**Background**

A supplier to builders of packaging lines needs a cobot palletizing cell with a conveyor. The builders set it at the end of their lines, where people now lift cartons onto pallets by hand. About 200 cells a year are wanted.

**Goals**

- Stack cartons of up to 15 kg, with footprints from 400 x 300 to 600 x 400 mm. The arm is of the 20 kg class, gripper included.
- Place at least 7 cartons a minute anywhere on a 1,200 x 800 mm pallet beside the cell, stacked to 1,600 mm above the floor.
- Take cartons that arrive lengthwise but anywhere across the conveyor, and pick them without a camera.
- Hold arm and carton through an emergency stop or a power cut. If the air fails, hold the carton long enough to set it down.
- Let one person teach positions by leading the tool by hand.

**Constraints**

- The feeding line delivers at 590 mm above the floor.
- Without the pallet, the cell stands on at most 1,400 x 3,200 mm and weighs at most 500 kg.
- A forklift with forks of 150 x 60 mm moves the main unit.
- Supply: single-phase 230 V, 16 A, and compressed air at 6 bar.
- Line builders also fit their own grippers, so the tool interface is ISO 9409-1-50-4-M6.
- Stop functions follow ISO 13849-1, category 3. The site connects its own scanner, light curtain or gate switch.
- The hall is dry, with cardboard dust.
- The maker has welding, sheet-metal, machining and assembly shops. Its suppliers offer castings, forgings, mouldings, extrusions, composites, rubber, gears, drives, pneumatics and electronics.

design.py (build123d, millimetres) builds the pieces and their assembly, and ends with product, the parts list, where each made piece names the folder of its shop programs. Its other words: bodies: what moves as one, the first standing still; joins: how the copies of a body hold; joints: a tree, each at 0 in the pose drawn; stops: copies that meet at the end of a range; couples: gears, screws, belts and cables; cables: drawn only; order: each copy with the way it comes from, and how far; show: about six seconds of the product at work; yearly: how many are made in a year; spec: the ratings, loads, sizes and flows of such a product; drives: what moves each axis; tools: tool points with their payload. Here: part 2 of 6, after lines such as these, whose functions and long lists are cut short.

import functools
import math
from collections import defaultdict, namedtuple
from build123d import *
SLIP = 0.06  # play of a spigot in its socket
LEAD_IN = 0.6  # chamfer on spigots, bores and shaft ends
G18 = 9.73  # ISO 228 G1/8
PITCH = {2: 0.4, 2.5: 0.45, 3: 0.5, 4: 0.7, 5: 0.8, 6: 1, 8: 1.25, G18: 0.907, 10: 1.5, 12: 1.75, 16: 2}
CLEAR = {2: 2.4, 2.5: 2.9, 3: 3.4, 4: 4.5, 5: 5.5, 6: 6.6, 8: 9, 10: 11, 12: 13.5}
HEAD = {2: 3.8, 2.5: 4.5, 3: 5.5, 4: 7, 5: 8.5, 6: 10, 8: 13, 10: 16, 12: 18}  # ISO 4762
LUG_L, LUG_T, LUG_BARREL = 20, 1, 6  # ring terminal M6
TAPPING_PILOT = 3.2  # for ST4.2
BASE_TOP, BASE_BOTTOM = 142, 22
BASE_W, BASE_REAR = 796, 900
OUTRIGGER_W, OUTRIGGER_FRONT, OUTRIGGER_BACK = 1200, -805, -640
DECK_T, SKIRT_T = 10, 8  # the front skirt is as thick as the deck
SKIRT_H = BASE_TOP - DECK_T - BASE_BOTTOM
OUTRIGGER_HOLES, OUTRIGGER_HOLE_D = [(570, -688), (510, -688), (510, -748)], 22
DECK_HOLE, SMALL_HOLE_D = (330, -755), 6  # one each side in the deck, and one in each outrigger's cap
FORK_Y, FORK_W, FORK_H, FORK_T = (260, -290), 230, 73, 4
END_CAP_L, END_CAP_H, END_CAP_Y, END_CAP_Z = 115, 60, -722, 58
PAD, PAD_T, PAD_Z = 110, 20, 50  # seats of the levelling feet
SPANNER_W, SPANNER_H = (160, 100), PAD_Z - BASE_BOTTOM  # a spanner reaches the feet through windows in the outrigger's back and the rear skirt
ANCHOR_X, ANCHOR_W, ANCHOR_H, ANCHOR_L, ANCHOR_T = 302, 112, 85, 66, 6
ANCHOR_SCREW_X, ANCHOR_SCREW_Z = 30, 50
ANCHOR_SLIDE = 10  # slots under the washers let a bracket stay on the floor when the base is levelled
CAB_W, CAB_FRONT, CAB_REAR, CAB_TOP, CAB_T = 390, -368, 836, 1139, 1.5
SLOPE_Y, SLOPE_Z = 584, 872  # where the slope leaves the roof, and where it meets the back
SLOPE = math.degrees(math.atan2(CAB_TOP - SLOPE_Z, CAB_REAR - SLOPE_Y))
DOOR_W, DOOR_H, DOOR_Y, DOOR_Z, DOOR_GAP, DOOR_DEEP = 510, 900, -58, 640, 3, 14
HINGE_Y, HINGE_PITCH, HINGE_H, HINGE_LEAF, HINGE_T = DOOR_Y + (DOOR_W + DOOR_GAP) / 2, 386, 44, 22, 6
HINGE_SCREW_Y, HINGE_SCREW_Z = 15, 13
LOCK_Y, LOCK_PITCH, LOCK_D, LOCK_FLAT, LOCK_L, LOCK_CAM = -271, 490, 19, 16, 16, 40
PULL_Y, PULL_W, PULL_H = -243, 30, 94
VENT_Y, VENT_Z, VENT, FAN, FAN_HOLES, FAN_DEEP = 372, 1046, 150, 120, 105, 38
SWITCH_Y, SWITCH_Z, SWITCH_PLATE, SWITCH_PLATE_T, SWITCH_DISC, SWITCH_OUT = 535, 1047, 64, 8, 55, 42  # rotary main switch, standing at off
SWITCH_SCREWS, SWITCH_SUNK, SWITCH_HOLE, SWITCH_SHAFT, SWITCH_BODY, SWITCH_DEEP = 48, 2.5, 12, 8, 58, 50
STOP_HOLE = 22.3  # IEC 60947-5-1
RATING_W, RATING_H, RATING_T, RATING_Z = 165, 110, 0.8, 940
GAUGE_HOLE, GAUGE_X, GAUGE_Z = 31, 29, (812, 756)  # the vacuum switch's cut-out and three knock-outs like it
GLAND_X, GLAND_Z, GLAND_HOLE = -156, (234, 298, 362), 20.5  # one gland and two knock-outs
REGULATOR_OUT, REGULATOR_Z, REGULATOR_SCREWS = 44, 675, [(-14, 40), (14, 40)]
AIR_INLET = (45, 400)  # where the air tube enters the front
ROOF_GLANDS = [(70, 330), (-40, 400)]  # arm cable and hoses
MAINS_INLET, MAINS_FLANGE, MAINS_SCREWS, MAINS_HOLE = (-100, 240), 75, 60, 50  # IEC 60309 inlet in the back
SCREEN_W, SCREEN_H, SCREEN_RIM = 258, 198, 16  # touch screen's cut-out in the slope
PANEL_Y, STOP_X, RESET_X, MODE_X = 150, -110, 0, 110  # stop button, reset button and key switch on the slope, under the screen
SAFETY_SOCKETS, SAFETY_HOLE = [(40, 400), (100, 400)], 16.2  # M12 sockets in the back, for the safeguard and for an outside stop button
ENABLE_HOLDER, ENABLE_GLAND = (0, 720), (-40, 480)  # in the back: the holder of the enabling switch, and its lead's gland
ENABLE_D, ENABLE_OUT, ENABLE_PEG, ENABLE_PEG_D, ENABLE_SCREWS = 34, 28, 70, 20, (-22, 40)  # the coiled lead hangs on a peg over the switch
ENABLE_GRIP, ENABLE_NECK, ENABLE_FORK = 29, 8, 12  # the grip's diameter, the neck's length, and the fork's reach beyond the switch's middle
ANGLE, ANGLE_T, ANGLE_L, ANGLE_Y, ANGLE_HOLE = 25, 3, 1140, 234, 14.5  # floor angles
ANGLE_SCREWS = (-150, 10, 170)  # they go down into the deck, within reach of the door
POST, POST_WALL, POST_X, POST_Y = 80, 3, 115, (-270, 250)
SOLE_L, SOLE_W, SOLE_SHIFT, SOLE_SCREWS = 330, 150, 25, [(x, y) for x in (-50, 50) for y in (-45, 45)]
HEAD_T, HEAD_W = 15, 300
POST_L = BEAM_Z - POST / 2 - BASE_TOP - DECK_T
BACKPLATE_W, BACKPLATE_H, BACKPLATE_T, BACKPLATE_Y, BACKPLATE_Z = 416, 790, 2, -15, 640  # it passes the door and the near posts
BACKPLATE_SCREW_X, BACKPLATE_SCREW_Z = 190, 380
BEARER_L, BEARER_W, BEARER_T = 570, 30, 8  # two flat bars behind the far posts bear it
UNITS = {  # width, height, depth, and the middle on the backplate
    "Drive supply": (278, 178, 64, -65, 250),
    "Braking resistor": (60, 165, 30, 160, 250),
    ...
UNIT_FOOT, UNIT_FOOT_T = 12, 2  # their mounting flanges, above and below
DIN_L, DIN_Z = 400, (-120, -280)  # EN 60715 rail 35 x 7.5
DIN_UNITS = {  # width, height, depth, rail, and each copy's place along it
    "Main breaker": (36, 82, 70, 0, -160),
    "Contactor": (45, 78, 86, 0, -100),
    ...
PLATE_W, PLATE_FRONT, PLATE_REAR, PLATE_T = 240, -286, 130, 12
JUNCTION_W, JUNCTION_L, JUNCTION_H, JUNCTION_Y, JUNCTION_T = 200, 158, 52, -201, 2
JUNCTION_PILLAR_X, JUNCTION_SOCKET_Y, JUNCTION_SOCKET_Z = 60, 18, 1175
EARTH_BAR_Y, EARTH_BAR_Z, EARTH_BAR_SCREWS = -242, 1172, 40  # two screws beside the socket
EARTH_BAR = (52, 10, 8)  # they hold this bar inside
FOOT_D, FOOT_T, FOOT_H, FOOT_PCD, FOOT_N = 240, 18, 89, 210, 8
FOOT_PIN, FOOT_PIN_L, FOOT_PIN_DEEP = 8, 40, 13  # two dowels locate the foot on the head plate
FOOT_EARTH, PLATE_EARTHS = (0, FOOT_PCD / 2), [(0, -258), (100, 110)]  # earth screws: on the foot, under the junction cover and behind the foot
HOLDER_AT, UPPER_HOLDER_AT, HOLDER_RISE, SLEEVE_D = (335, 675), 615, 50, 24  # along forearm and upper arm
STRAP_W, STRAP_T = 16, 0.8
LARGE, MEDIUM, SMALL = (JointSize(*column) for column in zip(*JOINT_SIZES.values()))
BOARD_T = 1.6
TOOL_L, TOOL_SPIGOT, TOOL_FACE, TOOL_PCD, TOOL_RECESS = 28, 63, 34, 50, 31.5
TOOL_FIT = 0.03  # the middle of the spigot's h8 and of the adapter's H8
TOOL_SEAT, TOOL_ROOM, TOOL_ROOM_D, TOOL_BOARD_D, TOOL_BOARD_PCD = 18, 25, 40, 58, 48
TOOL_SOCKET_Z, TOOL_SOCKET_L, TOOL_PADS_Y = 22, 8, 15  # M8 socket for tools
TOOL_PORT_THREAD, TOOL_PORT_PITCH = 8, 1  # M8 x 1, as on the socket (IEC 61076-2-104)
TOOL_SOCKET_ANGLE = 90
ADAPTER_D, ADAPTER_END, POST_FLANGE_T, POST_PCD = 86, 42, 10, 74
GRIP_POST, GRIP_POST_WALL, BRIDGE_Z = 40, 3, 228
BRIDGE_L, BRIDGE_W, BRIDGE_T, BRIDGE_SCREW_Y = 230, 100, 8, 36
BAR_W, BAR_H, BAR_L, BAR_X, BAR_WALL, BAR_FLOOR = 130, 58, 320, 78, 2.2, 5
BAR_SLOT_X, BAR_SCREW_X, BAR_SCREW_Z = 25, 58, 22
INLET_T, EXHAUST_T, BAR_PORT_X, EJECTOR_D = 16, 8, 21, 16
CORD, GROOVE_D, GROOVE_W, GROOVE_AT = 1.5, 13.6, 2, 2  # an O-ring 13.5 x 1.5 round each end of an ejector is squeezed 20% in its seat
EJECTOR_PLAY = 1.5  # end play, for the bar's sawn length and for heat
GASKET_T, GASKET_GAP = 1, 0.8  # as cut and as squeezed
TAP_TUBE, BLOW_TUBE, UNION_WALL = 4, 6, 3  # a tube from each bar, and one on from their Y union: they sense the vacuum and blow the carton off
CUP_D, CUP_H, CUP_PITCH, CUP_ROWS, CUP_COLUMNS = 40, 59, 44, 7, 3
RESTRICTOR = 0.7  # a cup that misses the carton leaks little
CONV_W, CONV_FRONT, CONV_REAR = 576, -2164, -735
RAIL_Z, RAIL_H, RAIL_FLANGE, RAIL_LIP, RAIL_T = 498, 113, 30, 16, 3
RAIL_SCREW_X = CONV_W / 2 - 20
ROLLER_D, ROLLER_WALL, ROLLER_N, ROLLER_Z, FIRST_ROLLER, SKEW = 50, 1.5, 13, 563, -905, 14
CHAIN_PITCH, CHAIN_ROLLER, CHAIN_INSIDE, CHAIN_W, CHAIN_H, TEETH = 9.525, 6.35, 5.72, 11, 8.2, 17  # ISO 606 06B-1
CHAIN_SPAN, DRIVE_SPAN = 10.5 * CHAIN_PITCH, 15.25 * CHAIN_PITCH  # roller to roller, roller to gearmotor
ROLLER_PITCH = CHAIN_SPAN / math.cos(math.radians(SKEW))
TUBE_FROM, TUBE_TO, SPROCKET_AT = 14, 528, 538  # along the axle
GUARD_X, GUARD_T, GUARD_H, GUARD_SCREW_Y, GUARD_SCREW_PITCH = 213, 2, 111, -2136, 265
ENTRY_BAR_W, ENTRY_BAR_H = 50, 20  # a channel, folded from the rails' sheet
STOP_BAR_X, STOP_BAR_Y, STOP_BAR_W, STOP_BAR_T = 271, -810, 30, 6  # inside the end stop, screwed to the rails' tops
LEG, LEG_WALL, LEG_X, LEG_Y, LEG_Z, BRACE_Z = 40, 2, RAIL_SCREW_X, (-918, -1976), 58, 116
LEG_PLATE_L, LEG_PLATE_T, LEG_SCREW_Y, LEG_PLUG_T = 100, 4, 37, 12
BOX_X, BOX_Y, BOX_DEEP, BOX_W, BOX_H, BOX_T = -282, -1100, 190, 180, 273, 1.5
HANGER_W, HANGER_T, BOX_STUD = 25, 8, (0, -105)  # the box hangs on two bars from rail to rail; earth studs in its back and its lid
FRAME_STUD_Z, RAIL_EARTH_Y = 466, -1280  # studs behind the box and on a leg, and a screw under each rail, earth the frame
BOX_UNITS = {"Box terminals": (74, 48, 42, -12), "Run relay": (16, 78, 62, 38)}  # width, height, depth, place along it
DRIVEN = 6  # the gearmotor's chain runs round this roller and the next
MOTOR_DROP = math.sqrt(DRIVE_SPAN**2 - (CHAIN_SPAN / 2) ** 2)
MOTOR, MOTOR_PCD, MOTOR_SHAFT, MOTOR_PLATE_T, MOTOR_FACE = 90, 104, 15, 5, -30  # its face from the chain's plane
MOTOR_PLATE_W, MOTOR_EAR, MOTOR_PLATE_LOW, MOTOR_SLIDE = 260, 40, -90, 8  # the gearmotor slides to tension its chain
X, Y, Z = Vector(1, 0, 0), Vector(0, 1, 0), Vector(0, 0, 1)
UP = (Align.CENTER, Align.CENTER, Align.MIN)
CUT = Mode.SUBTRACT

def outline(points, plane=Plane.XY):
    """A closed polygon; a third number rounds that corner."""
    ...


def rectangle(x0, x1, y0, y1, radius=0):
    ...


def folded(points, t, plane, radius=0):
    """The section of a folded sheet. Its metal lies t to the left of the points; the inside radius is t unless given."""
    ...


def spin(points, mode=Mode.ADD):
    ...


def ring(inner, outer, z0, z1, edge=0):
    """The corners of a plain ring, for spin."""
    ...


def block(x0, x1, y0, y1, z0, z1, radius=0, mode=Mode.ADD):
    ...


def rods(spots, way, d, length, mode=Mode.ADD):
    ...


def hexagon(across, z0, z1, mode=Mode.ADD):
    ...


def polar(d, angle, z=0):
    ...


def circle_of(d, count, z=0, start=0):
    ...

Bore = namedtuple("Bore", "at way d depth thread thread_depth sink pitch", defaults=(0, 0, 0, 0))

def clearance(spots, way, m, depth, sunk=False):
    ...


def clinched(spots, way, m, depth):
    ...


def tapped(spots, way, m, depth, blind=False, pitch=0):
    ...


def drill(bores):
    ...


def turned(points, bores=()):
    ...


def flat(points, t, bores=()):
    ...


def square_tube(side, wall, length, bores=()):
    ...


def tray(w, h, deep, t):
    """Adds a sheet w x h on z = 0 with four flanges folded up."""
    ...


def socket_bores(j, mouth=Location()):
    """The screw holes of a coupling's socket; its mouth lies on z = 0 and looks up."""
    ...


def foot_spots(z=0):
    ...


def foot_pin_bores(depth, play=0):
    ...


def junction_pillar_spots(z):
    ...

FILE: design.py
def arm_plate_bores():
    return tapped(junction_pillar_spots(PLATE_T), -Z, 4, PLATE_T) + tapped([(*p, PLATE_T) for p in PLATE_EARTHS], -Z, 6, PLATE_T) + foot_pin_bores(PLATE_T, 1)


def make_arm_plate():
    with BuildPart() as plate:
        block(-PLATE_W / 2, PLATE_W / 2, PLATE_FRONT, PLATE_REAR, 0, PLATE_T, 6)
        block(-9, 9, JUNCTION_Y + 10, 12, 0, PLATE_T, 8, CUT)  # the arm's cable lies in this slot
        drill(clearance(foot_spots(), Z, 12, PLATE_T) + arm_plate_bores())
    return plate.part


def earth_bar_bores():
    return tapped([(side * EARTH_BAR_SCREWS / 2, 0, 0) for side in (-1, 1)], Z, 4, EARTH_BAR[2])


def make_earth_bar():
    long, wide, t = EARTH_BAR
    return flat(rectangle(-long / 2, long / 2, -wide / 2, wide / 2), t, earth_bar_bores())


def make_junction_cover():
    with BuildPart() as cover:
        tray(JUNCTION_W, JUNCTION_L, JUNCTION_H, JUNCTION_T)
        drill(clearance([(side * JUNCTION_PILLAR_X, 0, 0) for side in (-1, 1)], Z, 4, JUNCTION_T))
        drill(clearance([(-JUNCTION_W / 2, JUNCTION_Y - EARTH_BAR_Y + b.at.X, CAB_TOP + PLATE_T + JUNCTION_H - EARTH_BAR_Z) for b in earth_bar_bores()], X, 4, JUNCTION_T))
        rods([(-JUNCTION_W / 2, -JUNCTION_SOCKET_Y, CAB_TOP + PLATE_T + JUNCTION_H - JUNCTION_SOCKET_Z)], X, 25, JUNCTION_T, CUT)
    return cover.part


def make_arm_socket():
    return turned([(0, -22), (20, -22), (20, -12), (24.8, -12), (24.8, 0), (34, 0), (34, 3, 0.5), (26, 3), (26, 14), (0, 14)])


def make_arm_plug():
    with BuildPart() as plug:
        spin([(26, 4), (33, 4, 1), (33, 20, 1), (26, 20), (26, 24), (0, 24), (0, 14), (26, 14)])
        rods([(-14, 0, 36)], X, 26, 62)
        rods([(0, 0, 22)], Z, 24, 12)
    return plug.part


def hose_holder(tube):
    """Stands on the tube along +x; the strap passes through the window over its saddle."""
    r, eye = tube / 2, tube / 2 + HOLDER_RISE
    with BuildPart() as holder:
        body = [(r - 6, -18), (r + 22, -18), (r + 26, -25), (eye + 24, -25, 3), (eye + 24, 25, 3), (r + 26, 25), (r + 22, 18), (r - 6, 18)]
        extrude(outline(body), 16, both=True)
        block(r + 4, r + 8, -25, 25, -STRAP_W / 2 - 0.5, STRAP_W / 2 + 0.5, mode=CUT)
        for z in (-16, 15):
            block(eye - 0.4, eye + 0.4, -25, 25, z, z + 1, mode=CUT)  # the seam of its lid
        block(eye - 8, eye + 34, 22, 28, -5, 5, 2)  # the lid's latch
        rods([(0, 0, -16)], Z, tube, 32, CUT)
        rods([(eye, 0, -16)], Z, SLEEVE_D + BLOW_TUBE + 1, 32, CUT)
    return holder.part


def hose_strap(tube):
    r, corner = tube / 2, Vector(tube / 2 + 4, 18)
    touch = math.degrees(math.atan2(corner.Y, corner.X) + math.acos(r / corner.length))
    with BuildPart() as strap:
        for more, mode in ((STRAP_T, Mode.ADD), (0, CUT)):
            with BuildSketch(Plane.XY.offset(-STRAP_W / 2)):
                with BuildLine():
                    a, b = polar(2 * (r + more), touch), polar(2 * (r + more), -touch)
                    ThreePointArc(a, (-r - more, 0), b)
                    Polyline(b, (corner.X + more, -corner.Y - more / 2), (corner.X + more, corner.Y + more / 2), a)
                make_face()
            extrude(amount=STRAP_W, mode=mode)
        rods([(-12, r + 5.4, 0)], X, 10, 26)  # the worm's housing
    return strap.part


# ---- Tool flange and gripper


def tool_flange_profile():
    j, seat = SMALL, SMALL.neck - 2 * SMALL.band_t
    return [(j.spigot, 0, LEAD_IN), (seat, 0, 0.3), (seat, -j.band), (j.neck, -j.band), (j.neck, -TOOL_L, 1.5), (TOOL_SPIGOT - TOOL_FIT, -TOOL_L), (TOOL_SPIGOT - TOOL_FIT, -TOOL_FACE, 1),
            (TOOL_RECESS, -TOOL_FACE, 1), (TOOL_RECESS, -TOOL_L), (0, -TOOL_L), (0, -TOOL_ROOM), (TOOL_ROOM_D, -TOOL_ROOM), (TOOL_ROOM_D, -TOOL_SEAT), (j.spigot_bore, -TOOL_SEAT), (j.spigot_bore, -j.spigot_l), (j.spigot, -j.spigot_l)]


def tool_board_spots(z):
    return circle_of(TOOL_BOARD_PCD, 2, z, 160)


def dowel_bore(z, way):
    return Bore(Vector(TOOL_PCD / 2, 0, z), way, 6, 7)


def tool_port(angle):
    """The place of the socket on the flange's rim; z looks out."""
    return Plane(polar(SMALL.neck, angle, -TOOL_SOCKET_Z), polar(2, angle - 90), polar(2, angle))


def tool_port_bores(angle):
    mouth = tool_port(angle)
    thread = tapped([mouth.origin], -mouth.z_dir, TOOL_PORT_THREAD, TOOL_SOCKET_L + 1.5, blind=True, pitch=TOOL_PORT_PITCH)
    return thread + [Bore(mouth.origin, -mouth.z_dir, 4, (SMALL.neck - TOOL_ROOM_D) / 2 + 1)]


def tool_flange_bores():
    return (socket_bores(SMALL) + tapped(circle_of(TOOL_PCD, 4, -TOOL_FACE, 45), Z, 6, 10, blind=True)
            + tapped(tool_board_spots(-TOOL_SEAT), -Z, 2.5, 6, blind=True) + [dowel_bore(-TOOL_FACE, Z)]
            + tool_port_bores(TOOL_SOCKET_ANGLE))


def make_tool_flange():
    return turned(tool_flange_profile(), tool_flange_bores())


def make_tool_socket():
    with BuildPart() as socket:
        spin(ring(0, TOOL_PORT_THREAD, -TOOL_SOCKET_L, 9, 0.5))
        hexagon(10, 0, 3)
    return socket.part


def make_tool_board():
    with BuildPart() as board:
        spin(ring(0, TOOL_BOARD_D, 0, BOARD_T))
        rods(tool_board_spots(0), Z, 2.7, BOARD_T, CUT)
    return board.part


def adapter_profile():
    bore = TOOL_SPIGOT + TOOL_FIT
    return [(bore, -TOOL_L - 0.5, LEAD_IN), (ADAPTER_D, -TOOL_L - 0.5, LEAD_IN), (ADAPTER_D, -ADAPTER_END, LEAD_IN), (25, -ADAPTER_END, LEAD_IN), (25, -TOOL_FACE), (bore, -TOOL_FACE)]


def adapter_bores():
    t = ADAPTER_END - TOOL_FACE
    return (clearance(circle_of(TOOL_PCD, 4, -ADAPTER_END, 45), Z, 6, t, sunk=True) + tapped(circle_of(POST_PCD, 6, -ADAPTER_END), Z, 5, ADAPTER_END - TOOL_L - 0.5)
            + [Bore(Vector(TOOL_PCD / 2, 0, -ADAPTER_END), Z, 6 + TOOL_FIT, t)])


def make_gripper_adapter():
    return turned(adapter_profile(), adapter_bores())


def post_flange_profile():
    low = -ADAPTER_END - POST_FLANGE_T
    return [(18, 3 - ADAPTER_END), (25 - SLIP, 3 - ADAPTER_END, LEAD_IN), (25 - SLIP, -ADAPTER_END), (ADAPTER_D, -ADAPTER_END, LEAD_IN), (ADAPTER_D, low, LEAD_IN), (GRIP_POST + 0.3, low), (GRIP_POST + 0.3, low + 3), (18, low + 3)]


def post_flange_bores():
    return clearance(circle_of(POST_PCD, 6, -ADAPTER_END - POST_FLANGE_T), Z, 5, POST_FLANGE_T)


def make_post_flange():
    return turned(post_flange_profile(), post_flange_bores())


GRIP_POST_L = BRIDGE_Z - ADAPTER_END - POST_FLANGE_T + 3


def make_gripper_post():
    return turned(ring(GRIP_POST - 2 * GRIP_POST_WALL, GRIP_POST, 0, GRIP_POST_L))


def bridge_spots(z):
    return [Vector(side * BAR_X + x, y, z) for side in (-1, 1) for x in (-BAR_SLOT_X, BAR_SLOT_X) for y in (-BRIDGE_SCREW_Y, BRIDGE_SCREW_Y)]


def make_bridge_plate():
    with BuildPart() as plate:
        block(-BRIDGE_L / 2, BRIDGE_L / 2, -BRIDGE_W / 2, BRIDGE_W / 2, 0, BRIDGE_T, 8)
        for side in (-1, 1):
            block(side * BAR_X - 25, side * BAR_X + 25, -22, 22, 0, BRIDGE_T, 8, CUT)
        rods(bridge_spots(0), Z, 6, BRIDGE_T, CUT)
        rods(circle_of(POST_PCD, 6), Z, 10, BRIDGE_T, CUT)  # a straight driver reaches the post flange's screws
    return plate.part


def bar_section():
    """Outline and chamber of the extruded bar, about its middle: two slots for slot-6 nuts on top, a groove in each side."""
    w, h, t, s = BAR_W / 2, BAR_H / 2, BAR_WALL, BAR_SLOT_X
    outer = [(w - 1, -h), (w, 1 - h), (w, -2), (w - 3, -2), (w - 3, 2), (w, 2), (w, h - 1), (w - 1, h),
             (s + 3.1, h), (s + 3.1, h - 3), (s + 5.7, h - 3), (s + 5.7, h - 9.2), (s - 5.7, h - 9.2), (s - 5.7, h - 3), (s - 3.1, h - 3), (s - 3.1, h)]
    x, z = BAR_SCREW_X - 4, BAR_SCREW_Z - 4
    inner = [(x, BAR_FLOOR - h), (x, -z - 1), (x + 1, -z), (w - t, -z), (w - t, -2 - t), (w - 3 - t, -2 - t), (w - 3 - t, 2 + t), (w - t, 2 + t), (w - t, z), (x + 1, z), (x, z + 1), (x, h - t),
             (s + 5.7 + t, h - t), (s + 5.7 + t, h - 9.2 - t), (s - 5.7 - t, h - 9.2 - t), (s - 5.7 - t, h - t)]
    return [half + [(-x, z) for x, z in half[::-1]] for half in (outer, inner)]


def bar_corners():
    return [(x, z) for x in (-BAR_SCREW_X, BAR_SCREW_X) for z in (-BAR_SCREW_Z, BAR_SCREW_Z)]


def cup_spots():
    return [Vector((c - (CUP_COLUMNS - 1) / 2) * CUP_PITCH, (r - (CUP_ROWS - 1) / 2) * CUP_PITCH, -BAR_H / 2) for r in range(CUP_ROWS) for c in range(CUP_COLUMNS)]


def vacuum_bar_bores():
    ends = [tapped([(x, side * BAR_L / 2, z) for x, z in bar_corners()], -Y * side, 4, 12, blind=True) for side in (-1, 1)]
    return tapped(cup_spots(), Z, G18, BAR_FLOOR) + ends[0] + ends[1]


def make_vacuum_bar():
    outer, inner = bar_section()
    with BuildPart() as bar:
        extrude(outline(outer, Plane.XZ), BAR_L / 2, both=True)
        extrude(outline(inner, Plane.XZ), BAR_L / 2, both=True, mode=CUT)
        drill(vacuum_bar_bores())
    return bar.part


END_CAP_R, END_RECESS, END_RECESS_DEEP, NOTCH, NOTCH_R, NOTCH_DEEP = 3, 18, 2, 10, 4, 4


def screw_notch(x, y):
    return rectangle(min(x, x * 1.3) - NOTCH / 2, max(x, x * 1.3) + NOTCH / 2, y - NOTCH / 2, y + NOTCH / 2, NOTCH_R)


def bar_cap(t, socket_deep, sides):
    """Adds a bar's end cap: its inner face on z = 0, y up, with a seat for an ejector on each of the given sides."""
    block(-BAR_W / 2, BAR_W / 2, -BAR_H / 2, BAR_H / 2, 0, t, END_CAP_R)
    for x, y in bar_corners():
        extrude(outline(screw_notch(x, y), Plane.XY.offset(t)), NOTCH_DEEP, dir=-Z, mode=CUT)
    drill(clearance([(x, y, 0) for x, y in bar_corners()], Z, 4, t))
    rods([(side * BAR_PORT_X, 0, t) for side in (-1, 1)], -Z, END_RECESS, END_RECESS_DEEP, CUT)
    drill([Bore(X * side * BAR_PORT_X, Z, EJECTOR_D, socket_deep, sink=EJECTOR_D + 2 * LEAD_IN) for side in sides])


INLET_SEAT, EXHAUST_SEAT, EXHAUST_D, PASSAGE_DEEP, CROSS_HOLE = 7.5, 4.5, 12, 12.5, 4


def inlet_cap_bores():
    return [Bore(Vector(side * BAR_PORT_X, BAR_H / 2, INLET_T / 2), -Y, 8.8, 12, G18, 9, pitch=PITCH[G18]) for side in (-1, 1)] + [
        Bore(Vector(side * BAR_PORT_X, BAR_H / 2, (INLET_SEAT + PASSAGE_DEEP) / 2), -Y, CROSS_HOLE, BAR_H / 2 - 4) for side in (-1, 1)]


def make_inlet_cap():
    with BuildPart() as end:
        bar_cap(INLET_T, INLET_SEAT, (-1,))
        rods([(side * BAR_PORT_X, 0, 0) for side in (-1, 1)], Z, EXHAUST_D, PASSAGE_DEEP, CUT)
        drill(inlet_cap_bores())
    return end.part


def make_exhaust_cap():
    with BuildPart() as end:
        bar_cap(EXHAUST_T, EXHAUST_SEAT, (1,))
        rods([(BAR_PORT_X, 0, 0)], Z, EXHAUST_D, EXHAUST_T, CUT)
    return end.part


def make_bar_gasket():
    with BuildPart() as gasket:
        block(-BAR_W / 2, BAR_W / 2, -BAR_H / 2, BAR_H / 2, 0, GASKET_T, END_CAP_R)
        block(-50, 50, -22, 16, 0, GASKET_T, 4, CUT)
        drill(clearance([(x, y, 0) for x, y in bar_corners()], Z, 4, GASKET_T))
    return gasket.part


EJECTOR_ENDS = EJECTOR_PLAY - GASKET_GAP - INLET_SEAT, BAR_L + GASKET_GAP + EXHAUST_SEAT
EJECTOR_GROOVES = EJECTOR_ENDS[0] + GROOVE_AT, EJECTOR_ENDS[1] - GROOVE_AT
EJECTOR_FLAP = ring(EXHAUST_D - 1, EXHAUST_D + 0.6, 31, 85)


def make_ejector():
    """Multi-stage cartridge with its exhaust tube."""
    (start, end), d = EJECTOR_ENDS, EJECTOR_D - 0.1
    with BuildPart() as ejector:
        spin([(4, start), (d, start, 0.3), (d, 3), (19, 3), (19, 95), (d, 95), (d, end, 0.3), (EXHAUST_D - 1, end), (EXHAUST_D - 1, 30), (2, 14)])
        for z in EJECTOR_GROOVES:
            spin(ring(GROOVE_D, EJECTOR_D, z - GROOVE_W / 2, z + GROOVE_W / 2), CUT)
        spin(EJECTOR_FLAP, CUT)
        rods([(-10, 0, z) for z in (37, 57, 77)], X, 6, 20, CUT)
    return ejector.part


def make_ejector_flap():
    """Non-return sleeve behind the suction ports: it shuts when the air fails, and the bar keeps its vacuum."""
    return turned(EJECTOR_FLAP)


def make_ejector_ring():
    with BuildPart() as cord:
        Torus((13.5 + CORD) / 2, CORD / 2)
    return cord.part


def make_cup():
    folds = [(CUP_D, -CUP_H), (CUP_D, 1 - CUP_H), (22, -51), (CUP_D - 1, -44), (CUP_D - 1, -42), (22, -36), (CUP_D - 1, -29), (CUP_D - 1, -27), (20, -20), (19, -7)]
    return turned(folds + [(8, -7), (8, -20)] + [(d - 5, z) for d, z in folds[-2:1:-1]][1:] + [(CUP_D - 3, -CUP_H)])


def make_cup_nipple():
    with BuildPart() as nipple:
        hexagon(14, -7, 0)
        rods([(0, 0, 0)], Z, G18, 6)
        rods([(0, 0, -18)], Z, 8, 11)
        rods([(0, 0, -18)], Z, RESTRICTOR, 24, CUT)
    return nipple.part


def air_fitting(tube, high, branch=0):
    """Push-in fitting on a G1/8 stud: straight to high for a tube, and with a branch along -x."""
    with BuildPart() as fitting:
        hexagon(14, 0, 5)
        rods([(0, 0, -6)], Z, G18, 6)
        rods([(0, 0, 5)], Z, 13.5, high - 5)
        rods([(0, 0, -6)], Z, 5, 16, CUT)
        if tube:
            rods([(0, 0, 8)], Z, tube + 0.1, high, CUT)
        if branch:
            rods([(0, 0, 9)], -X, 10, 16)
            rods([(0, 0, 9)], -X, branch + 0.1, 16, CUT)
    return fitting.part


def union(tube, d, length):
    """Push-in union along z."""
    return turned([(tube + 0.1, -length / 2), (0.7 * d, -length / 2, 1), (0.7 * d, -length / 4), (d, -length / 4, 2), (d, length / 4, 2), (0.7 * d, length / 4), (0.7 * d, length / 2, 1), (tube + 0.1, length / 2)])


def union_ports(branch):
    """Where a Y union's two branch tubes lie, and how far it reaches each way."""
    return [Y * side * (branch + 2 * UNION_WALL - 1) / 2 for side in (-1, 1)], branch + 11


def y_union(stem, branch):
    """A Y along z: one tube enters its stem, and two leave side by side."""
    (ports, long), r = union_ports(branch), branch / 2 + UNION_WALL
    with BuildPart() as fork:
        rods([(0, 0, -long)], Z, 2 * r, long)
        block(-r, r, ports[0].Y - r, ports[1].Y + r, -3, long, r - 0.1)
        block(-branch / 3, branch / 3, ports[0].Y, ports[1].Y, -1, 3, mode=CUT)
        rods([(0, 0, -long)], Z, stem + 0.1, long, CUT)
        rods([p + Z for p in ports], Z, branch + 0.1, long, CUT)
    return fork.part


def make_slot_nut():
    with BuildPart() as nut:
        extrude(outline([(-5.3, 0), (-5.3, -3.2), (-3.5, -5), (3.5, -5), (5.3, -3.2), (5.3, 0), (2.95, 0), (2.95, 0.9), (-2.95, 0.9), (-2.95, 0)], Plane.XZ), 8.5, both=True)
        rods([(0, 0, -5)], Z, 5, 6, CUT)
    return nut.part


# ---- Base


def sole_places():
    return [Vector(0, POST_Y[0] + SOLE_SHIFT, BASE_TOP), Vector(0, POST_Y[1] - SOLE_SHIFT, BASE_TOP)]


def angle_spots(z):
    return [Vector(side * (CAB_W / 2 - CAB_T - ANGLE_HOLE), y, z) for side in (-1, 1) for y in ANGLE_SCREWS]


def deck_bores():
    return (tapped([(x, sole.Y + y, DECK_T) for sole in sole_places() for x, y in SOLE_SCREWS], -Z, 10, DECK_T) + tapped(angle_spots(DECK_T), -Z, 6, DECK_T)
            + [Bore(Vector(side * DECK_HOLE[0], DECK_HOLE[1], DECK_T), -Z, SMALL_HOLE_D, DECK_T) for side in (-1, 1)])


def make_deck():
    half = [(OUTRIGGER_W / 2, OUTRIGGER_FRONT), (OUTRIGGER_W / 2, OUTRIGGER_BACK), (BASE_W / 2, OUTRIGGER_BACK), (BASE_W / 2, BASE_REAR)]
    with BuildPart() as deck:
        extrude(outline(half + [(-x, y) for x, y in half[::-1]]), DECK_T, dir=Z)
        rods([(side * x, y, 0) for side in (-1, 1) for x, y in OUTRIGGER_HOLES], Z, OUTRIGGER_HOLE_D, DECK_T, CUT)
        drill(deck_bores())
    return deck.part


def make_side_skirt():
    with BuildPart() as skirt:
        block(OUTRIGGER_BACK, BASE_REAR, 0, SKIRT_H, 0, SKIRT_T)
        for y in FORK_Y:
            block(y - FORK_W / 2, y + FORK_W / 2, -10, FORK_H, 0, SKIRT_T, 5, CUT)
    return skirt.part


def anchor_spots(y, z):
    return [Vector(side * ANCHOR_X + x, y, z) for side in (-1, 1) for x in (-ANCHOR_SCREW_X, ANCHOR_SCREW_X)]


def front_skirt_bores():
    return tapped(anchor_spots(ANCHOR_SCREW_Z - BASE_BOTTOM, DECK_T), -Z, 10, DECK_T)


def make_front_skirt():
    return flat(rectangle(-OUTRIGGER_W / 2, OUTRIGGER_W / 2, 0, SKIRT_H), DECK_T, front_skirt_bores())


def skirt(length, windows=(), width=0):
    with BuildPart() as plate:
        block(-length / 2, length / 2, 0, SKIRT_H, 0, SKIRT_T)
        for x in windows:
            block(x - width / 2, x + width / 2, -10, SPANNER_H, 0, SKIRT_T, 5, CUT)
    return plate.part


OUTRIGGER_BACK_L = (OUTRIGGER_W - BASE_W) / 2
OUTRIGGER_END_L = OUTRIGGER_BACK - OUTRIGGER_FRONT - DECK_T


def make_rear_skirt():
    length = BASE_W - 2 * SKIRT_T
    return skirt(length, [side * (length / 2 - 20 - SPANNER_W[1] / 2) for side in (-1, 1)], SPANNER_W[1])


def make_outrigger_back():
    return skirt(OUTRIGGER_BACK_L, [0], SPANNER_W[0])


def make_outrigger_end():
    return skirt(OUTRIGGER_END_L)


def outrigger_cap_bores():
    return [Bore(Z * DECK_T, -Z, SMALL_HOLE_D, DECK_T)]


def make_outrigger_cap():
    return flat(rectangle(-END_CAP_L / 2, END_CAP_L / 2, -END_CAP_H / 2, END_CAP_H / 2, 12), DECK_T, outrigger_cap_bores())


def make_fork_channel():
    with BuildPart() as channel:
        extrude(folded([(-FORK_W / 2, 0), (-FORK_W / 2, FORK_H), (FORK_W / 2, FORK_H), (FORK_W / 2, 0)], FORK_T, Plane.YZ, 5), BASE_W / 2 - SKIRT_T, both=True)
    return channel.part


def foot_pad_bores():
    return tapped([(0, 0, PAD_T)], -Z, 16, PAD_T)


def make_foot_pad():
    return flat(rectangle(-PAD / 2, PAD / 2, -PAD / 2, PAD / 2), PAD_T, foot_pad_bores())


def make_anchor_bracket():
    with BuildPart() as bracket:
        extrude(folded([(0, ANCHOR_H), (0, 0), (-ANCHOR_L, 0)][::-1], ANCHOR_T, Plane.YZ, 8), ANCHOR_W / 2, both=True)
        fillet(bracket.edges().filter_by(Axis.Y).group_by(Axis.Z)[-1] + bracket.edges().filter_by(Axis.Z).group_by(Axis.Y)[0], 15)
        with BuildSketch(Plane.XZ):
            with Locations(*[(side * ANCHOR_SCREW_X, ANCHOR_SCREW_Z) for side in (-1, 1)]):
                SlotCenterToCenter(ANCHOR_SLIDE, CLEAR[10], rotation=90)
        extrude(amount=ANCHOR_T, mode=CUT)
        drill(clearance([(0, 22 - ANCHOR_L, 0)], Z, 12, ANCHOR_T))
    return bracket.part


FOOT_HEX_TOP = 29


def levelling_stud(m, length):
    with BuildPart() as stud:
        rods([(0, 0, FOOT_HEX_TOP)], Z, m, length)
        hexagon(1.4 * m, FOOT_HEX_TOP - 7, FOOT_HEX_TOP)
        rods([(0, 0, 8)], Z, m, FOOT_HEX_TOP - 15)
    return stud.part


def levelling_base(m, d, sole=0):
    return turned([(0, sole), (d, sole, 1), (d, 7 + sole / 2), (0.8 * d, 13), (2 * m, 20), (m, 20), (m, 8), (0, 8)])


# ---- Cabinet

CAB_SECTION = [(CAB_REAR, BASE_TOP), (CAB_REAR, SLOPE_Z), (SLOPE_Y, CAB_TOP), (CAB_FRONT, CAB_TOP), (CAB_FRONT, BASE_TOP)]
FRONT_WALL = Plane((0, CAB_FRONT, 0), X, -Y)  # z looks out of each wall
REAR_WALL = Plane((0, CAB_REAR, 0), -X, Y)
ROOF = Plane.XY.offset(CAB_TOP)
SLOPE_WALL = Plane((0, (SLOPE_Y + CAB_REAR) / 2, (SLOPE_Z + CAB_TOP) / 2), X, Z.rotate(Axis.X, -SLOPE))


def square_of(side):
    return [(x, y) for x in (-side / 2, side / 2) for y in (-side / 2, side / 2)]


def screen_spots():
    return [(x * (SCREEN_W + SCREEN_RIM) / 2, y * (SCREEN_H + SCREEN_RIM) / 2) for x in (-1, 1) for y in (-1, 1)]


def switch_spots(z):
    return [Vector(x, y, z) for x, y in square_of(SWITCH_SCREWS)]


def mains_spots():
    return [(MAINS_INLET[0] + x, MAINS_INLET[1] + y) for x, y in square_of(MAINS_SCREWS)]

def knock_out(x, y, square):
    """Cuts two slits that leave a plug hanging on two bridges."""
    size = GAUGE_HOLE if square else GLAND_HOLE + 5
    with BuildSketch(FRONT_WALL) as slits:
        with Locations((x, y)):
            for across, mode in ((size, Mode.ADD), (size - 2 * CAB_T, CUT)):
                Rectangle(across, across, mode=mode) if square else Circle(across / 2, mode=mode)
            Rectangle(size + 2, 2, mode=CUT)
    extrude(slits.sketch, -CAB_T, mode=CUT)


def pierce(wall, spots, d):
    rods([wall.from_local_coords(p) for p in spots], -wall.z_dir, d, CAB_T, CUT)


def make_cabinet_wrapper():
    with BuildPart() as wrapper:
        extrude(folded(CAB_SECTION, CAB_T, Plane.YZ), CAB_W / 2 - CAB_T, both=True)
        x, z, half = -GAUGE_X, GAUGE_Z[0], GAUGE_HOLE / 2
        extrude(outline(rectangle(x - half, x + half, z - half, z + half), FRONT_WALL), CAB_T, dir=Y, mode=CUT)
        for x, z in ((GAUGE_X, GAUGE_Z[0]), (-GAUGE_X, GAUGE_Z[1]), (GAUGE_X, GAUGE_Z[1])):
            knock_out(x, z, True)
        for z in GLAND_Z[1:]:
            knock_out(GLAND_X, z, False)
        pierce(FRONT_WALL, [(GLAND_X, GLAND_Z[0]), AIR_INLET], GLAND_HOLE)
        pierce(FRONT_WALL, [(x, REGULATOR_Z + z) for x, z in REGULATOR_SCREWS], CLEAR[4])
        pierce(REAR_WALL, [MAINS_INLET], MAINS_HOLE)
        pierce(REAR_WALL, mains_spots(), CLEAR[4])
        pierce(REAR_WALL, SAFETY_SOCKETS, SAFETY_HOLE)
        pierce(REAR_WALL, [ENABLE_GLAND], GLAND_HOLE)
        pierce(REAR_WALL, [(ENABLE_HOLDER[0], ENABLE_HOLDER[1] + y) for y in ENABLE_SCREWS], TAPPING_PILOT)
        pierce(ROOF, [(p.X, p.Y) for p in foot_spots()], CLEAR[12])
        pierce(ROOF, circle_of(FOOT_PCD, 2), FOOT_PIN + 2)
        pierce(ROOF, ROOF_GLANDS[:1], GLAND_HOLE)
        pierce(ROOF, ROOF_GLANDS[1:], GLAND_HOLE + 20)
        extrude(outline(rectangle(-SCREEN_W / 2, SCREEN_W / 2, -SCREEN_H / 2, SCREEN_H / 2, 2), SLOPE_WALL), CAB_T, dir=-SLOPE_WALL.z_dir, mode=CUT)
        pierce(SLOPE_WALL, screen_spots(), TAPPING_PILOT)
        pierce(SLOPE_WALL, [(x, PANEL_Y) for x in (STOP_X, RESET_X, MODE_X)], STOP_HOLE)
    return wrapper.part


def cabinet_side():
    """Adds a side wall with its vent: x runs to the rear, y up."""
    extrude(outline([CAB_SECTION[0]] + [(*p, 2 * CAB_T) for p in CAB_SECTION[1:4]] + [CAB_SECTION[4]]), CAB_T, dir=Z)
    rods([(VENT_Y, VENT_Z, 0)], Z, FAN - 4, CAB_T, CUT)
    drill(clearance([(VENT_Y + y, VENT_Z + z, 0) for y, z in square_of(FAN_HOLES)], Z, 4, CAB_T))


def hinge_spots(side):
    return [(HINGE_Y + side * HINGE_SCREW_Y, DOOR_Z + k * HINGE_PITCH + z) for k in (-1, 0, 1) for z in (-HINGE_SCREW_Z, HINGE_SCREW_Z)]


def make_cabinet_door_side():
    w, h = DOOR_W / 2 + DOOR_GAP, DOOR_H / 2 + DOOR_GAP
    with BuildPart() as wall:
        cabinet_side()
        block(DOOR_Y - w, DOOR_Y + w, DOOR_Z - h, DOOR_Z + h, 0, CAB_T, 2, CUT)
        rods([(SWITCH_Y, SWITCH_Z, 0)], Z, SWITCH_HOLE, CAB_T, CUT)
        drill(clearance([p + Vector(SWITCH_Y, SWITCH_Z) for p in switch_spots(0)], Z, 4, CAB_T))
        drill(clinched([(y, z, 0) for y, z in hinge_spots(1)], Z, 4, CAB_T))
    return wall.part


def make_cabinet_far_side():
    with BuildPart() as wall:
        cabinet_side()
    return wall.part


def make_door():
    with BuildPart() as door:
        tray(DOOR_W, DOOR_H, DOOR_DEEP, CAB_T)
        drill(clinched([(y - DOOR_Y, z - DOOR_Z, 0) for y, z in hinge_spots(-1)], Z, 4, CAB_T))
        with BuildSketch():
            with Locations(*[(LOCK_Y - DOOR_Y, side * LOCK_PITCH / 2) for side in (-1, 1)]):
                Circle(LOCK_D / 2 + 0.15)
            with Locations((LOCK_Y - DOOR_Y, 0)):
                Rectangle(LOCK_FLAT + 0.3, DOOR_H, mode=Mode.INTERSECT)
            with Locations((PULL_Y - DOOR_Y, 0)):
                Rectangle(PULL_W - 5.6, PULL_H - 5.6)
        extrude(amount=CAB_T, mode=CUT)
    return door.part


def make_door_jamb():
    """The door shuts on it and the cams catch behind it."""
    with BuildPart() as jamb:
        extrude(folded([(DOOR_DEEP, 17), (DOOR_DEEP, 0), (CAB_T, 0), (CAB_T, -24)], CAB_T, Plane.XY), DOOR_H / 2 - 10, both=True)
    return jamb.part


def floor_angle_bores():
    """Both halves are drilled alike, so that one angle serves either side."""
    return clearance([(ANGLE_HOLE, side * (y - ANGLE_Y), 0) for side in (-1, 1) for y in ANGLE_SCREWS], Z, 6, ANGLE_T)


def make_floor_angle():
    with BuildPart() as angle:
        extrude(outline([(0, 0), (ANGLE, 0), (ANGLE, ANGLE_T), (ANGLE_T, ANGLE_T), (ANGLE_T, ANGLE), (0, ANGLE)], Plane.XZ), ANGLE_L / 2, both=True)
        drill(floor_angle_bores())
    return angle.part


def make_rating_plate():
    return flat(rectangle(-RATING_W / 2, RATING_W / 2, -RATING_H / 2, RATING_H / 2, 3), RATING_T)


# ---- Pedestal

BEAM_L = POST_Y[1] - POST_Y[0] + POST


def make_pedestal_post():
    return square_tube(POST, POST_WALL, POST_L)


def make_pedestal_beam():
    return square_tube(POST, POST_WALL, BEAM_L)


def make_sole_plate():
    return flat(rectangle(-SOLE_L / 2, SOLE_L / 2, -SOLE_W / 2, SOLE_W / 2, 5), DECK_T, clearance([(x, y, 0) for x, y in SOLE_SCREWS], Z, 10, DECK_T))


def head_plate_bores():
    return tapped(foot_spots(HEAD_T), -Z, 12, HEAD_T) + foot_pin_bores(HEAD_T)


def make_head_plate():
    return flat(rectangle(-HEAD_W / 2, HEAD_W / 2, -HEAD_W / 2, HEAD_W / 2, 8), HEAD_T, head_plate_bores())


def unit_spots(name):
    w, h = UNITS[name][:2]
    return [Vector(x * (w / 2 - UNIT_FOOT), y * (h + UNIT_FOOT) / 2, 0) for x in (-1, 1) for y in (-1, 1)]


def rail_spots(length=DIN_L, levels=DIN_Z):
    return [Vector(side * (length / 2 - 12), y, 0) for y in levels for side in (-1, 1)]


def backplate_spots(z):
    return [Vector(x * BACKPLATE_SCREW_X, y * BACKPLATE_SCREW_Z, z) for x in (-1, 1) for y in (-1, 1)]


def bearer_bores():
    return tapped([(side * BACKPLATE_SCREW_X, 0, BEARER_T / 2) for side in (-1, 1)], -Z, 6, BEARER_T)


def make_backplate_bearer():
    with BuildPart() as bar:
        Box(BEARER_L, BEARER_W, BEARER_T)
        drill(bearer_bores())
    return bar.part


def backplate_nut_spots():
    return rail_spots() + [p + Vector(*UNITS[name][3:]) for name in UNITS for p in unit_spots(name)]


def make_backplate():
    with BuildPart() as plate:
        block(-BACKPLATE_W / 2, BACKPLATE_W / 2, -BACKPLATE_H / 2, BACKPLATE_H / 2, -BACKPLATE_T, 0, 5)
        drill(clearance(backplate_spots(0), -Z, 6, BACKPLATE_T) + clinched(backplate_nut_spots(), -Z, 4, BACKPLATE_T))
    return plate.part


# ---- Cabinet: bought parts; each stands on z = 0 of its wall


def panel_unit(name):
    w, h, deep = UNITS[name][:3]
    with BuildPart() as unit:
        block(-w / 2, w / 2, -h / 2, h / 2, 0, deep, 2)
        block(-w / 3, w / 3, -h / 2, 12 - h / 2, deep - 8, deep, mode=CUT)  # terminal ledge
        block(-w / 2, w / 2, -h / 2 - UNIT_FOOT, h / 2 + UNIT_FOOT, 0, UNIT_FOOT_T, 2)
        drill(clearance(unit_spots(name), Z, 4, UNIT_FOOT_T))
    return unit.part


def din_rail(length):
    with BuildPart() as rail:
        half = [(13.5, 0), (13.5, 6.5), (17.5, 6.5), (17.5, 7.5), (12.5, 7.5), (12.5, 1)]
        extrude(outline(half + [(-y, z) for y, z in half[::-1]], Plane.YZ), length / 2, both=True)
        drill(clearance(rail_spots(length, [0]), Z, 4, 1))
    return rail.part


def din_unit(name):
    w, h, deep = (DIN_UNITS | BOX_UNITS)[name][:3]
    half = [(17.5, 7.5), (17.5, 6.4), (16.7, 6.4), (16.7, 5.6), (18, 2), (h / 2, 2), (h / 2, 0.7 * deep), (h / 4, 0.7 * deep), (h / 4, deep)]
    with BuildPart() as unit:
        extrude(outline(half + [(-y, z) for y, z in half[::-1]], Plane.YZ), w / 2, both=True)
    return unit.part


DOOR_OPEN = 120


def hinge_bores(side):
    return clearance([(0, side * HINGE_SCREW_Y, z) for z in (-HINGE_SCREW_Z, HINGE_SCREW_Z)], X, 4, HINGE_T, sunk=True)


def make_hinge_frame_leaf():
    r, third = HINGE_T - 0.5, HINGE_H / 6
    with BuildPart() as leaf:
        block(0, HINGE_T, HINGE_T, HINGE_LEAF, -HINGE_H / 2, HINGE_H / 2)
        stop = Vector(0, -2 * r).rotate(Axis.Z, -DOOR_OPEN)
        for z in (-HINGE_H / 2, third):
            rods([(0, 0, z)], Z, 2 * r, 2 * third)
            extrude(outline([(0, 0), (r, 0), (r, 1.8 * r), (0, 1.8 * r), (stop.X, stop.Y)], Plane.XY.offset(z)), 2 * third, dir=Z)
        rods([(0, 0, -third)], Z, 4, 2 * third)
        drill(hinge_bores(1))
    return leaf.part


def make_hinge_door_leaf():
    r, third = HINGE_T - 0.5, HINGE_H / 6 - 0.1
    with BuildPart() as leaf:
        block(0, HINGE_T, -HINGE_LEAF, -HINGE_T, -HINGE_H / 2, HINGE_H / 2)
        rods([(0, 0, -third)], Z, 2 * r, 2 * third)
        block(0, r - 2, -HINGE_T, 0, -third, third)
        rods([(0, 0, -third)], Z, 4.1, 2 * third, CUT)
        drill(hinge_bores(-1))
    return leaf.part


def make_lock_barrel():
    with BuildPart() as barrel:
        rods([(0, 0, -LOCK_L + 0.2)], Z, LOCK_D, LOCK_L - 0.2)
        block(-LOCK_FLAT / 2, LOCK_FLAT / 2, -LOCK_D, LOCK_D, -LOCK_L, 0, mode=Mode.INTERSECT)
        spin([(0, 0), (23, 0), (23, 4, 1.5), (0, 4)])
        rods([(0, 0, -LOCK_L)], Z, 13.1, LOCK_L + 4, CUT)
    return barrel.part


def make_lock_cam():
    with BuildPart() as plug:
        rods([(0, 0, -LOCK_L)], Z, 13, LOCK_L + 4)
        block(-1.1, 1.1, -4, 4, -10, 4, mode=CUT)  # keyway
        block(-8, LOCK_CAM, -8, 8, -LOCK_L - 2, -LOCK_L, 4)
        hexagon(8, -LOCK_L - 5, -LOCK_L - 2)
    return plug.part


def panel_nut(across, d, high):
    with BuildPart() as nut:
        hexagon(across, -CAB_T - high, -CAB_T)
        rods([(0, 0, -CAB_T - high)], Z, d, high, CUT)
    return nut.part


def snap_body(w, h, deep):
    """Adds a body behind the panel with a barb on two sides."""
    half = [(w / 2, 0), (w / 2, -CAB_T), (w / 2 + 0.7, -CAB_T), (w / 2, -CAB_T - 5), (w / 2, -deep)]
    block(-w / 2, w / 2, -h / 2, h / 2, -deep, 0)
    extrude(outline(half + [(-x, z) for x, z in half[::-1]], Plane.XZ), h / 4, both=True)


def make_door_pull():
    with BuildPart() as pull:
        snap_body(PULL_W - 6, PULL_H - 6, 16)
        block(-PULL_W / 2, PULL_W / 2, -PULL_H / 2, PULL_H / 2, 0, 1.5, 3)
        block(4.5 - PULL_W / 2, PULL_W / 2 - 4.5, 4.5 - PULL_H / 2, PULL_H / 2 - 4.5, -14.5, 1.5, 1, CUT)
    return pull.part


def make_vacuum_switch():
    with BuildPart() as switch:
        snap_body(GAUGE_HOLE - 0.4, GAUGE_HOLE - 0.4, 30)
        block(-18, 18, -18, 18, 0, 7, 2)
        block(-12, 12, -7, 12, 6, 7, mode=CUT)
    return switch.part


def make_vacuum_display():
    return flat(rectangle(-12, 12, -7, 12), 1)


def grille_bores():
    return tapped([(x, y, 0) for x, y in square_of(FAN_HOLES)], Z, 4, 7)


def make_vent_grille():
    half, pitch = VENT / 2, (VENT - 10) / 11
    with BuildPart() as grille:
        block(-half, half, -half, half, 0, 8, 4)
        block(5 - half, half - 5, 5 - half, half - 5, 0, 8, mode=CUT)
        for k in range(11):
            y = 5 - half + k * pitch
            extrude(outline([(y + pitch - 3, 3), (y + pitch + 0.5, 3), (y + 4.5, 14), (y + 1, 14)], Plane.YZ), half - 3, both=True)
        rods([(x, y, 0) for x, y in square_of(FAN_HOLES)], Z, 9, 8)
        drill(grille_bores())
    return grille.part


def make_fan():
    with BuildPart() as fan:
        block(-FAN / 2, FAN / 2, -FAN / 2, FAN / 2, 0, FAN_DEEP, 5)
        rods([(0, 0, 0)], Z, FAN - 5, FAN_DEEP, CUT)
        rods([(0, 0, 0)], Z, 45, FAN_DEEP - 2)
        with PolarLocations(0, 2):
            Box(FAN - 2, 5, 3, rotation=(0, 0, 45), align=UP)
        with Locations((0, 0, FAN_DEEP / 2)), PolarLocations(36, 7):
            Box(34, 26, 1.5, rotation=(50, 0, 0))
        drill(clearance([(x, y, 0) for x, y in square_of(FAN_HOLES)], Z, 4, FAN_DEEP))
    return fan.part


def make_main_switch_plate():
    half = SWITCH_PLATE / 2
    with BuildPart() as plate:
        block(-half, half, -half, half, 0, SWITCH_PLATE_T, 3)
        fillet(plate.edges().group_by(Axis.Z)[-1], 1)
        rods([(0, 0, 0)], Z, SWITCH_SHAFT + 0.1, SWITCH_PLATE_T, CUT)
        rods(switch_spots(SWITCH_PLATE_T), -Z, 8.2, SWITCH_SUNK, CUT)
        drill(clearance(switch_spots(0), Z, 4, SWITCH_PLATE_T))
    return plate.part


def main_switch_bores():
    return tapped(switch_spots(-CAB_T), -Z, 4, 12)


def make_main_switch_body():
    half = SWITCH_BODY / 2
    with BuildPart() as body:
        block(-half, half, -half, half, -CAB_T - 22, -CAB_T, 4)
        block(-half, half, 1.5 - half, half - 1.5, -CAB_T - SWITCH_DEEP, -CAB_T - 22, 2)  # its contact stages, under a shroud
        rods([(0, 0, -CAB_T)], -Z, SWITCH_SHAFT + 0.1, 14, CUT)
        drill(main_switch_bores())
    return body.part


def make_main_switch_handle():
    disc_top = SWITCH_PLATE_T + 9
    with BuildPart() as handle:
        spin([(0, -CAB_T - 13.9), (SWITCH_SHAFT, -CAB_T - 13.9, 0.5), (SWITCH_SHAFT, SWITCH_PLATE_T + 0.1), (SWITCH_DISC, SWITCH_PLATE_T + 0.1), (SWITCH_DISC, disc_top, 2), (0, disc_top)])
        with BuildSketch(Plane.XY.offset(disc_top)):
            SlotOverall(SWITCH_DISC - 5, 16)
        extrude(amount=SWITCH_OUT - disc_top, taper=4)
        fillet(handle.edges().group_by(Axis.Z)[-1], 2)
        rods([(SWITCH_DISC / 4, -10, disc_top + 8)], Y, 7, 20, CUT)  # a padlock through this eye locks it at off
    return handle.part


def make_stop_body():
    return turned([(0, -14), (22, -14), (22, 1.5), (29.5, 1.5), (29.5, 12, 1), (0, 12)])


def make_stop_head():
    return turned([(0, 12), (18, 12), (18, 21), (40, 21, 1.5), (40, 32), (35, 37), (20, 40), (0, 40)])


def make_reset_button():
    return turned([(0, -14), (22, -14), (22, 0), (29.5, 0), (29.5, 12, 1), (24, 12), (24, 9), (0, 9)])


def make_mode_switch():
    with BuildPart() as switch:
        spin([(0, -14), (22, -14), (22, 0), (29.5, 0), (29.5, 10, 1), (18, 10), (18, 20, 1), (0, 20)])
        extrude(outline([(-4, 20), (4, 20), (4, 24), (11, 27), (11, 42, 4), (-11, 42, 4), (-11, 27), (-4, 24)], Plane.YZ), 1, both=True)  # its key
    return switch.part


def make_safety_socket():
    """M12, A-coded, IEC 61076-2-101."""
    return turned([(0, -15), (13, -15), (13, -10), (16, -10, 0.5), (16, 0), (20, 0), (20, 4, 0.5), (15, 4), (15, 13, 0.5), (12, 13), (12, 5), (0, 5)])


def make_bridging_plug():
    return turned([(0, 6), (12, 6, 0.5), (12, 13), (15, 13, 0.5), (15, 24, 0.5), (13, 24), (11, 42, 1), (0, 42)])


def make_enabling_switch():
    """Its neck hangs in the holder's fork; once it is lifted out, the thinner grip passes the fork's mouth. The thumb's button is on top."""
    return turned([(0, -75), (ENABLE_GRIP, -75, 3), (ENABLE_GRIP, -ENABLE_NECK), (ENABLE_D, -ENABLE_NECK), (ENABLE_D, 0), (40, 0), (40, 26, 2), (22, 26), (22, 34, 2), (0, 34)])


def make_enabling_switch_holder():
    mouth, low, top = (ENABLE_GRIP + 1) / 2, 10 - ENABLE_NECK, ENABLE_OUT + ENABLE_FORK
    with BuildPart() as holder:
        block(-14, 14, -32, ENABLE_PEG + 14, 0, 3, 4)
        block(-21, 21, low, 10, 0, top)
        rods([(0, -10, ENABLE_OUT)], Y, ENABLE_D + 0.2, 20, CUT)
        block(-mouth, mouth, low, 10, ENABLE_OUT, top, mode=CUT)
        rods([(0, ENABLE_PEG, 0)], Z, ENABLE_PEG_D, 54)
        rods([(0, ENABLE_PEG, 54)], Z, ENABLE_PEG_D + 8, 3)
        drill(clearance([(0, y, 0) for y in ENABLE_SCREWS], Z, 4, 3))
    return holder.part


def make_stop_legend():
    with BuildPart() as legend:
        block(-31, 31, -31, 31, 0, 1.5, 4)
        rods([(0, 0, 0)], Z, STOP_HOLE, 1.5, CUT)
    return legend.part


def make_contact_block():
    with BuildPart() as contacts:
        block(-15, 15, -19, 19, -20, -14, 2)
        for x in (-11, 1):
            block(x, x + 10, -19, 19, -47, -20)
    return contacts.part


def gland(m, cable):
    with BuildPart() as body:
        spin([(0, -9), (m, -9, 0.5), (m, 0), (m + 1, 0), (m + 1, 18), (m - 4, 24), (0, 24)])
        hexagon(m + 5, 0, 4)
        hexagon(m + 4, 8, 17)
        rods([(0, 0, -9)], Z, cable + 0.4, 33, CUT)
    return body.part


def make_mains_inlet():
    with BuildPart() as inlet:
        spin([(0, -32), (MAINS_HOLE - 4, -32), (MAINS_HOLE - 4, 0), (48, 0), (48, 42, 1), (43.5, 42), (43.5, 6), (0, 6)])
        block(-MAINS_FLANGE / 2, MAINS_FLANGE / 2, -MAINS_FLANGE / 2, MAINS_FLANGE / 2, 0, 5, 6)
        drill(clearance([(x, y, 0) for x, y in square_of(MAINS_SCREWS)], Z, 4, 5))
        rods(circle_of(17.5, 3, 6), Z, 5, 30)
    return inlet.part


def make_earth_lug():
    with BuildPart() as lug:
        block(-6, 6, -6, LUG_L, 0, LUG_T, 3)
        rods([(0, LUG_L, LUG_BARREL / 2)], -Y, LUG_BARREL, 11)
        rods([(0, 0, 0)], Z, 6.4, LUG_T, CUT)
    return lug.part


LOCK_WASHER_T = 0.7


def make_toothed_washer():
    with BuildPart() as lock:
        spin(ring(6.4, 11, 0, LOCK_WASHER_T))
        with PolarLocations(5.5, 12):
            Box(2.6, 0.8, LOCK_WASHER_T, align=UP, mode=CUT)
    return lock.part


def make_touch_screen():
    w, h = SCREEN_W / 2, SCREEN_H / 2
    with BuildPart() as screen:
        block(-w - SCREEN_RIM, w + SCREEN_RIM, -h - SCREEN_RIM, h + SCREEN_RIM, 0, 8, 6)
        block(1 - w, w - 1, 1 - h, h - 1, -36, 0, 4)
        block(10.5 - w, w - 10.5, 10.5 - h, h - 10.5, 7, 8, mode=CUT)
        drill(clearance([(x, y, 0) for x, y in screen_spots()], Z, 4, 8))
    return screen.part


def make_screen_glass():
    return flat(rectangle(12 - SCREEN_W / 2, SCREEN_W / 2 - 12, 12 - SCREEN_H / 2, SCREEN_H / 2 - 12), 1)


G14 = 13.16  # ISO 228 G1/4
REGULATOR_HALF = 21


def regulator_ports():
    return [Bore(Vector(side * REGULATOR_HALF, 0, REGULATOR_OUT), -X * side, G14, 10) for side in (-1, 1)]


def make_regulator_body():
    h = REGULATOR_HALF
    with BuildPart() as body:
        block(-h, h, -36, 18, REGULATOR_OUT - h, REGULATOR_OUT + h, 5)
        block(-23, 23, 18, 20, 0, REGULATOR_OUT + h)  # its bracket
        block(-23, 23, 18, 50, 0, 2)
        rods([(0, 0, REGULATOR_OUT + h)], Z, 14, 14)
        rods([(0, 0, REGULATOR_OUT + h + 14)], -Z, G18, 9, CUT)
        rods([(0, -36, REGULATOR_OUT)], Y, 36, 8, CUT)
        rods([(0, 20, REGULATOR_OUT)], -Y, 30, 8, CUT)
        drill(regulator_ports() + clearance([(x, y, 0) for x, y in REGULATOR_SCREWS], Z, 4, 2))
    return body.part


def make_regulator_knob():
    return turned([(0, -8), (30, -8), (30, 0), (38, 0), (38, 9, 1), (30, 9), (29, 46, 3), (0, 46)])


def make_regulator_bowl():
    with BuildPart() as bowl:
        spin([(0, -8), (36, -8), (36, 0), (42, 0), (42, 14), (40, 14), (39, 88, 8), (10, 88), (10, 100), (0, 100)])
        with Locations((0, 0, 32), (0, 0, 62)), PolarLocations(20, 6):
            Box(4, 4, 22, mode=CUT)  # sight slots in its guard
    return bowl.part


def make_gauge_case():
    return turned([(0, -8), (G18, -8), (G18, 0), (30, 0), (43, 4), (43, 24, 0.8), (38, 24), (38, 22), (0, 22)])


def make_gauge_dial():
    with BuildPart() as dial:
        rods([(0, 0, 22)], Z, 38, 1)
        with Locations((0, 0, 23)), PolarLocations(16, 11, -45, 270, endpoint=True):
            Box(3, 0.6, 0.4, mode=CUT)  # a tick for each bar
        with Locations((3, 3, 23)):
            Box(20, 1.2, 0.6, rotation=(0, 0, 45), align=UP)
    return dial.part


def make_slide_valve():
    return turned([(7, -9), (G14, -9), (G14, 0), (20, 0), (20, 10), (30, 10, 1), (30, 22), (27, 24), (27, 48), (30, 50), (30, 58, 1), (20, 58), (20, 66), (7, 66)])


def make_coupler_plug():
    with BuildPart() as plug:
        hexagon(17, 66, 73)
        spin([(7, 73), (13, 73), (13, 77), (10, 79), (13, 81), (11, 90), (7, 90)])
        rods([(0, 0, 66)], Z, 7, 7, CUT)
    return plug.part


def make_outlet_fitting():
    return turned([(6, -9), (G14, -9), (G14, 0), (17, 0), (17, 14), (14, 14), (14, 20), (8.1, 20), (8.1, 4), (6, 4)])


# ---- Conveyor

ROLLER_WAY = X.rotate(Axis.Z, SKEW)
RAIL_IN = CONV_W / 2 - RAIL_T
TOOTH = 360 / TEETH


def roller_place(k):
    """z runs along the axle from the near rail, y up."""
    return Plane((-RAIL_IN, FIRST_ROLLER - k * ROLLER_PITCH, ROLLER_Z), Y.rotate(Axis.Z, SKEW), ROLLER_WAY).location


def roller_y(k, x):
    return FIRST_ROLLER - k * ROLLER_PITCH + (x + RAIL_IN) * math.tan(math.radians(SKEW))


MOTOR_PLACE = roller_place(DRIVEN) * Pos(-CHAIN_SPAN / 2, -MOTOR_DROP, SPROCKET_AT)
MOTOR_TOP = RAIL_Z - MOTOR_PLACE.position.Z
BOX_PLACE = Plane((BOX_X, BOX_Y, RAIL_Z - BOX_H / 2), -Y, -X).location


def motor_ear_spots():
    """Where the motor plate's two ears meet the far rail's screw line."""
    skew, side_x = math.radians(SKEW), (MOTOR_PLATE_W - MOTOR_EAR) / 2
    return [Vector(x, MOTOR_TOP - MOTOR_PLATE_T, (RAIL_SCREW_X - MOTOR_PLACE.position.X + x * math.sin(skew)) / math.cos(skew)) for x in (-side_x, side_x)]


RAIL_SCREW_Y = dict(
    legs=[y + side * LEG_SCREW_Y for y in LEG_Y for side in (-1, 1)],
    entry=[CONV_FRONT + ENTRY_BAR_W / 2 + side * 9 for side in (-1, 1)],
    rear=[CONV_REAR - 20],
    earth=[RAIL_EARTH_Y],
    box=[BOX_Y + side * (BOX_W + HANGER_W) / 2 for side in (-1, 1)],
    motor=[(MOTOR_PLACE * Pos(p)).position.Y for p in motor_ear_spots()],
)
GUARD_SCREWS = [GUARD_SCREW_Y + k * GUARD_SCREW_PITCH for k in range(5)]


def rail_nut_spots(side, z):
    return [Vector(side * RAIL_SCREW_X, y, z) for name, ys in RAIL_SCREW_Y.items() if side > 0 or name != "motor" for y in ys]


def guard_spots(z):
    return [Vector(RAIL_SCREW_X, y, z) for y in GUARD_SCREWS]


def rail_bores(side, top):
    """Seats of the clinch nuts, and the end stop's screw, which goes in through the lower flange."""
    stop = Vector(side * STOP_BAR_X, STOP_BAR_Y, 0)
    return (clinched(rail_nut_spots(side, RAIL_Z), Z, 6, RAIL_T) + (clinched(guard_spots(top), -Z, 5, RAIL_T) if side > 0 else [])
            + clearance([stop + Z * top], -Z, 5, RAIL_T) + [Bore(stop + Z * RAIL_Z, Z, HEAD[5] + 0.5, RAIL_T)])
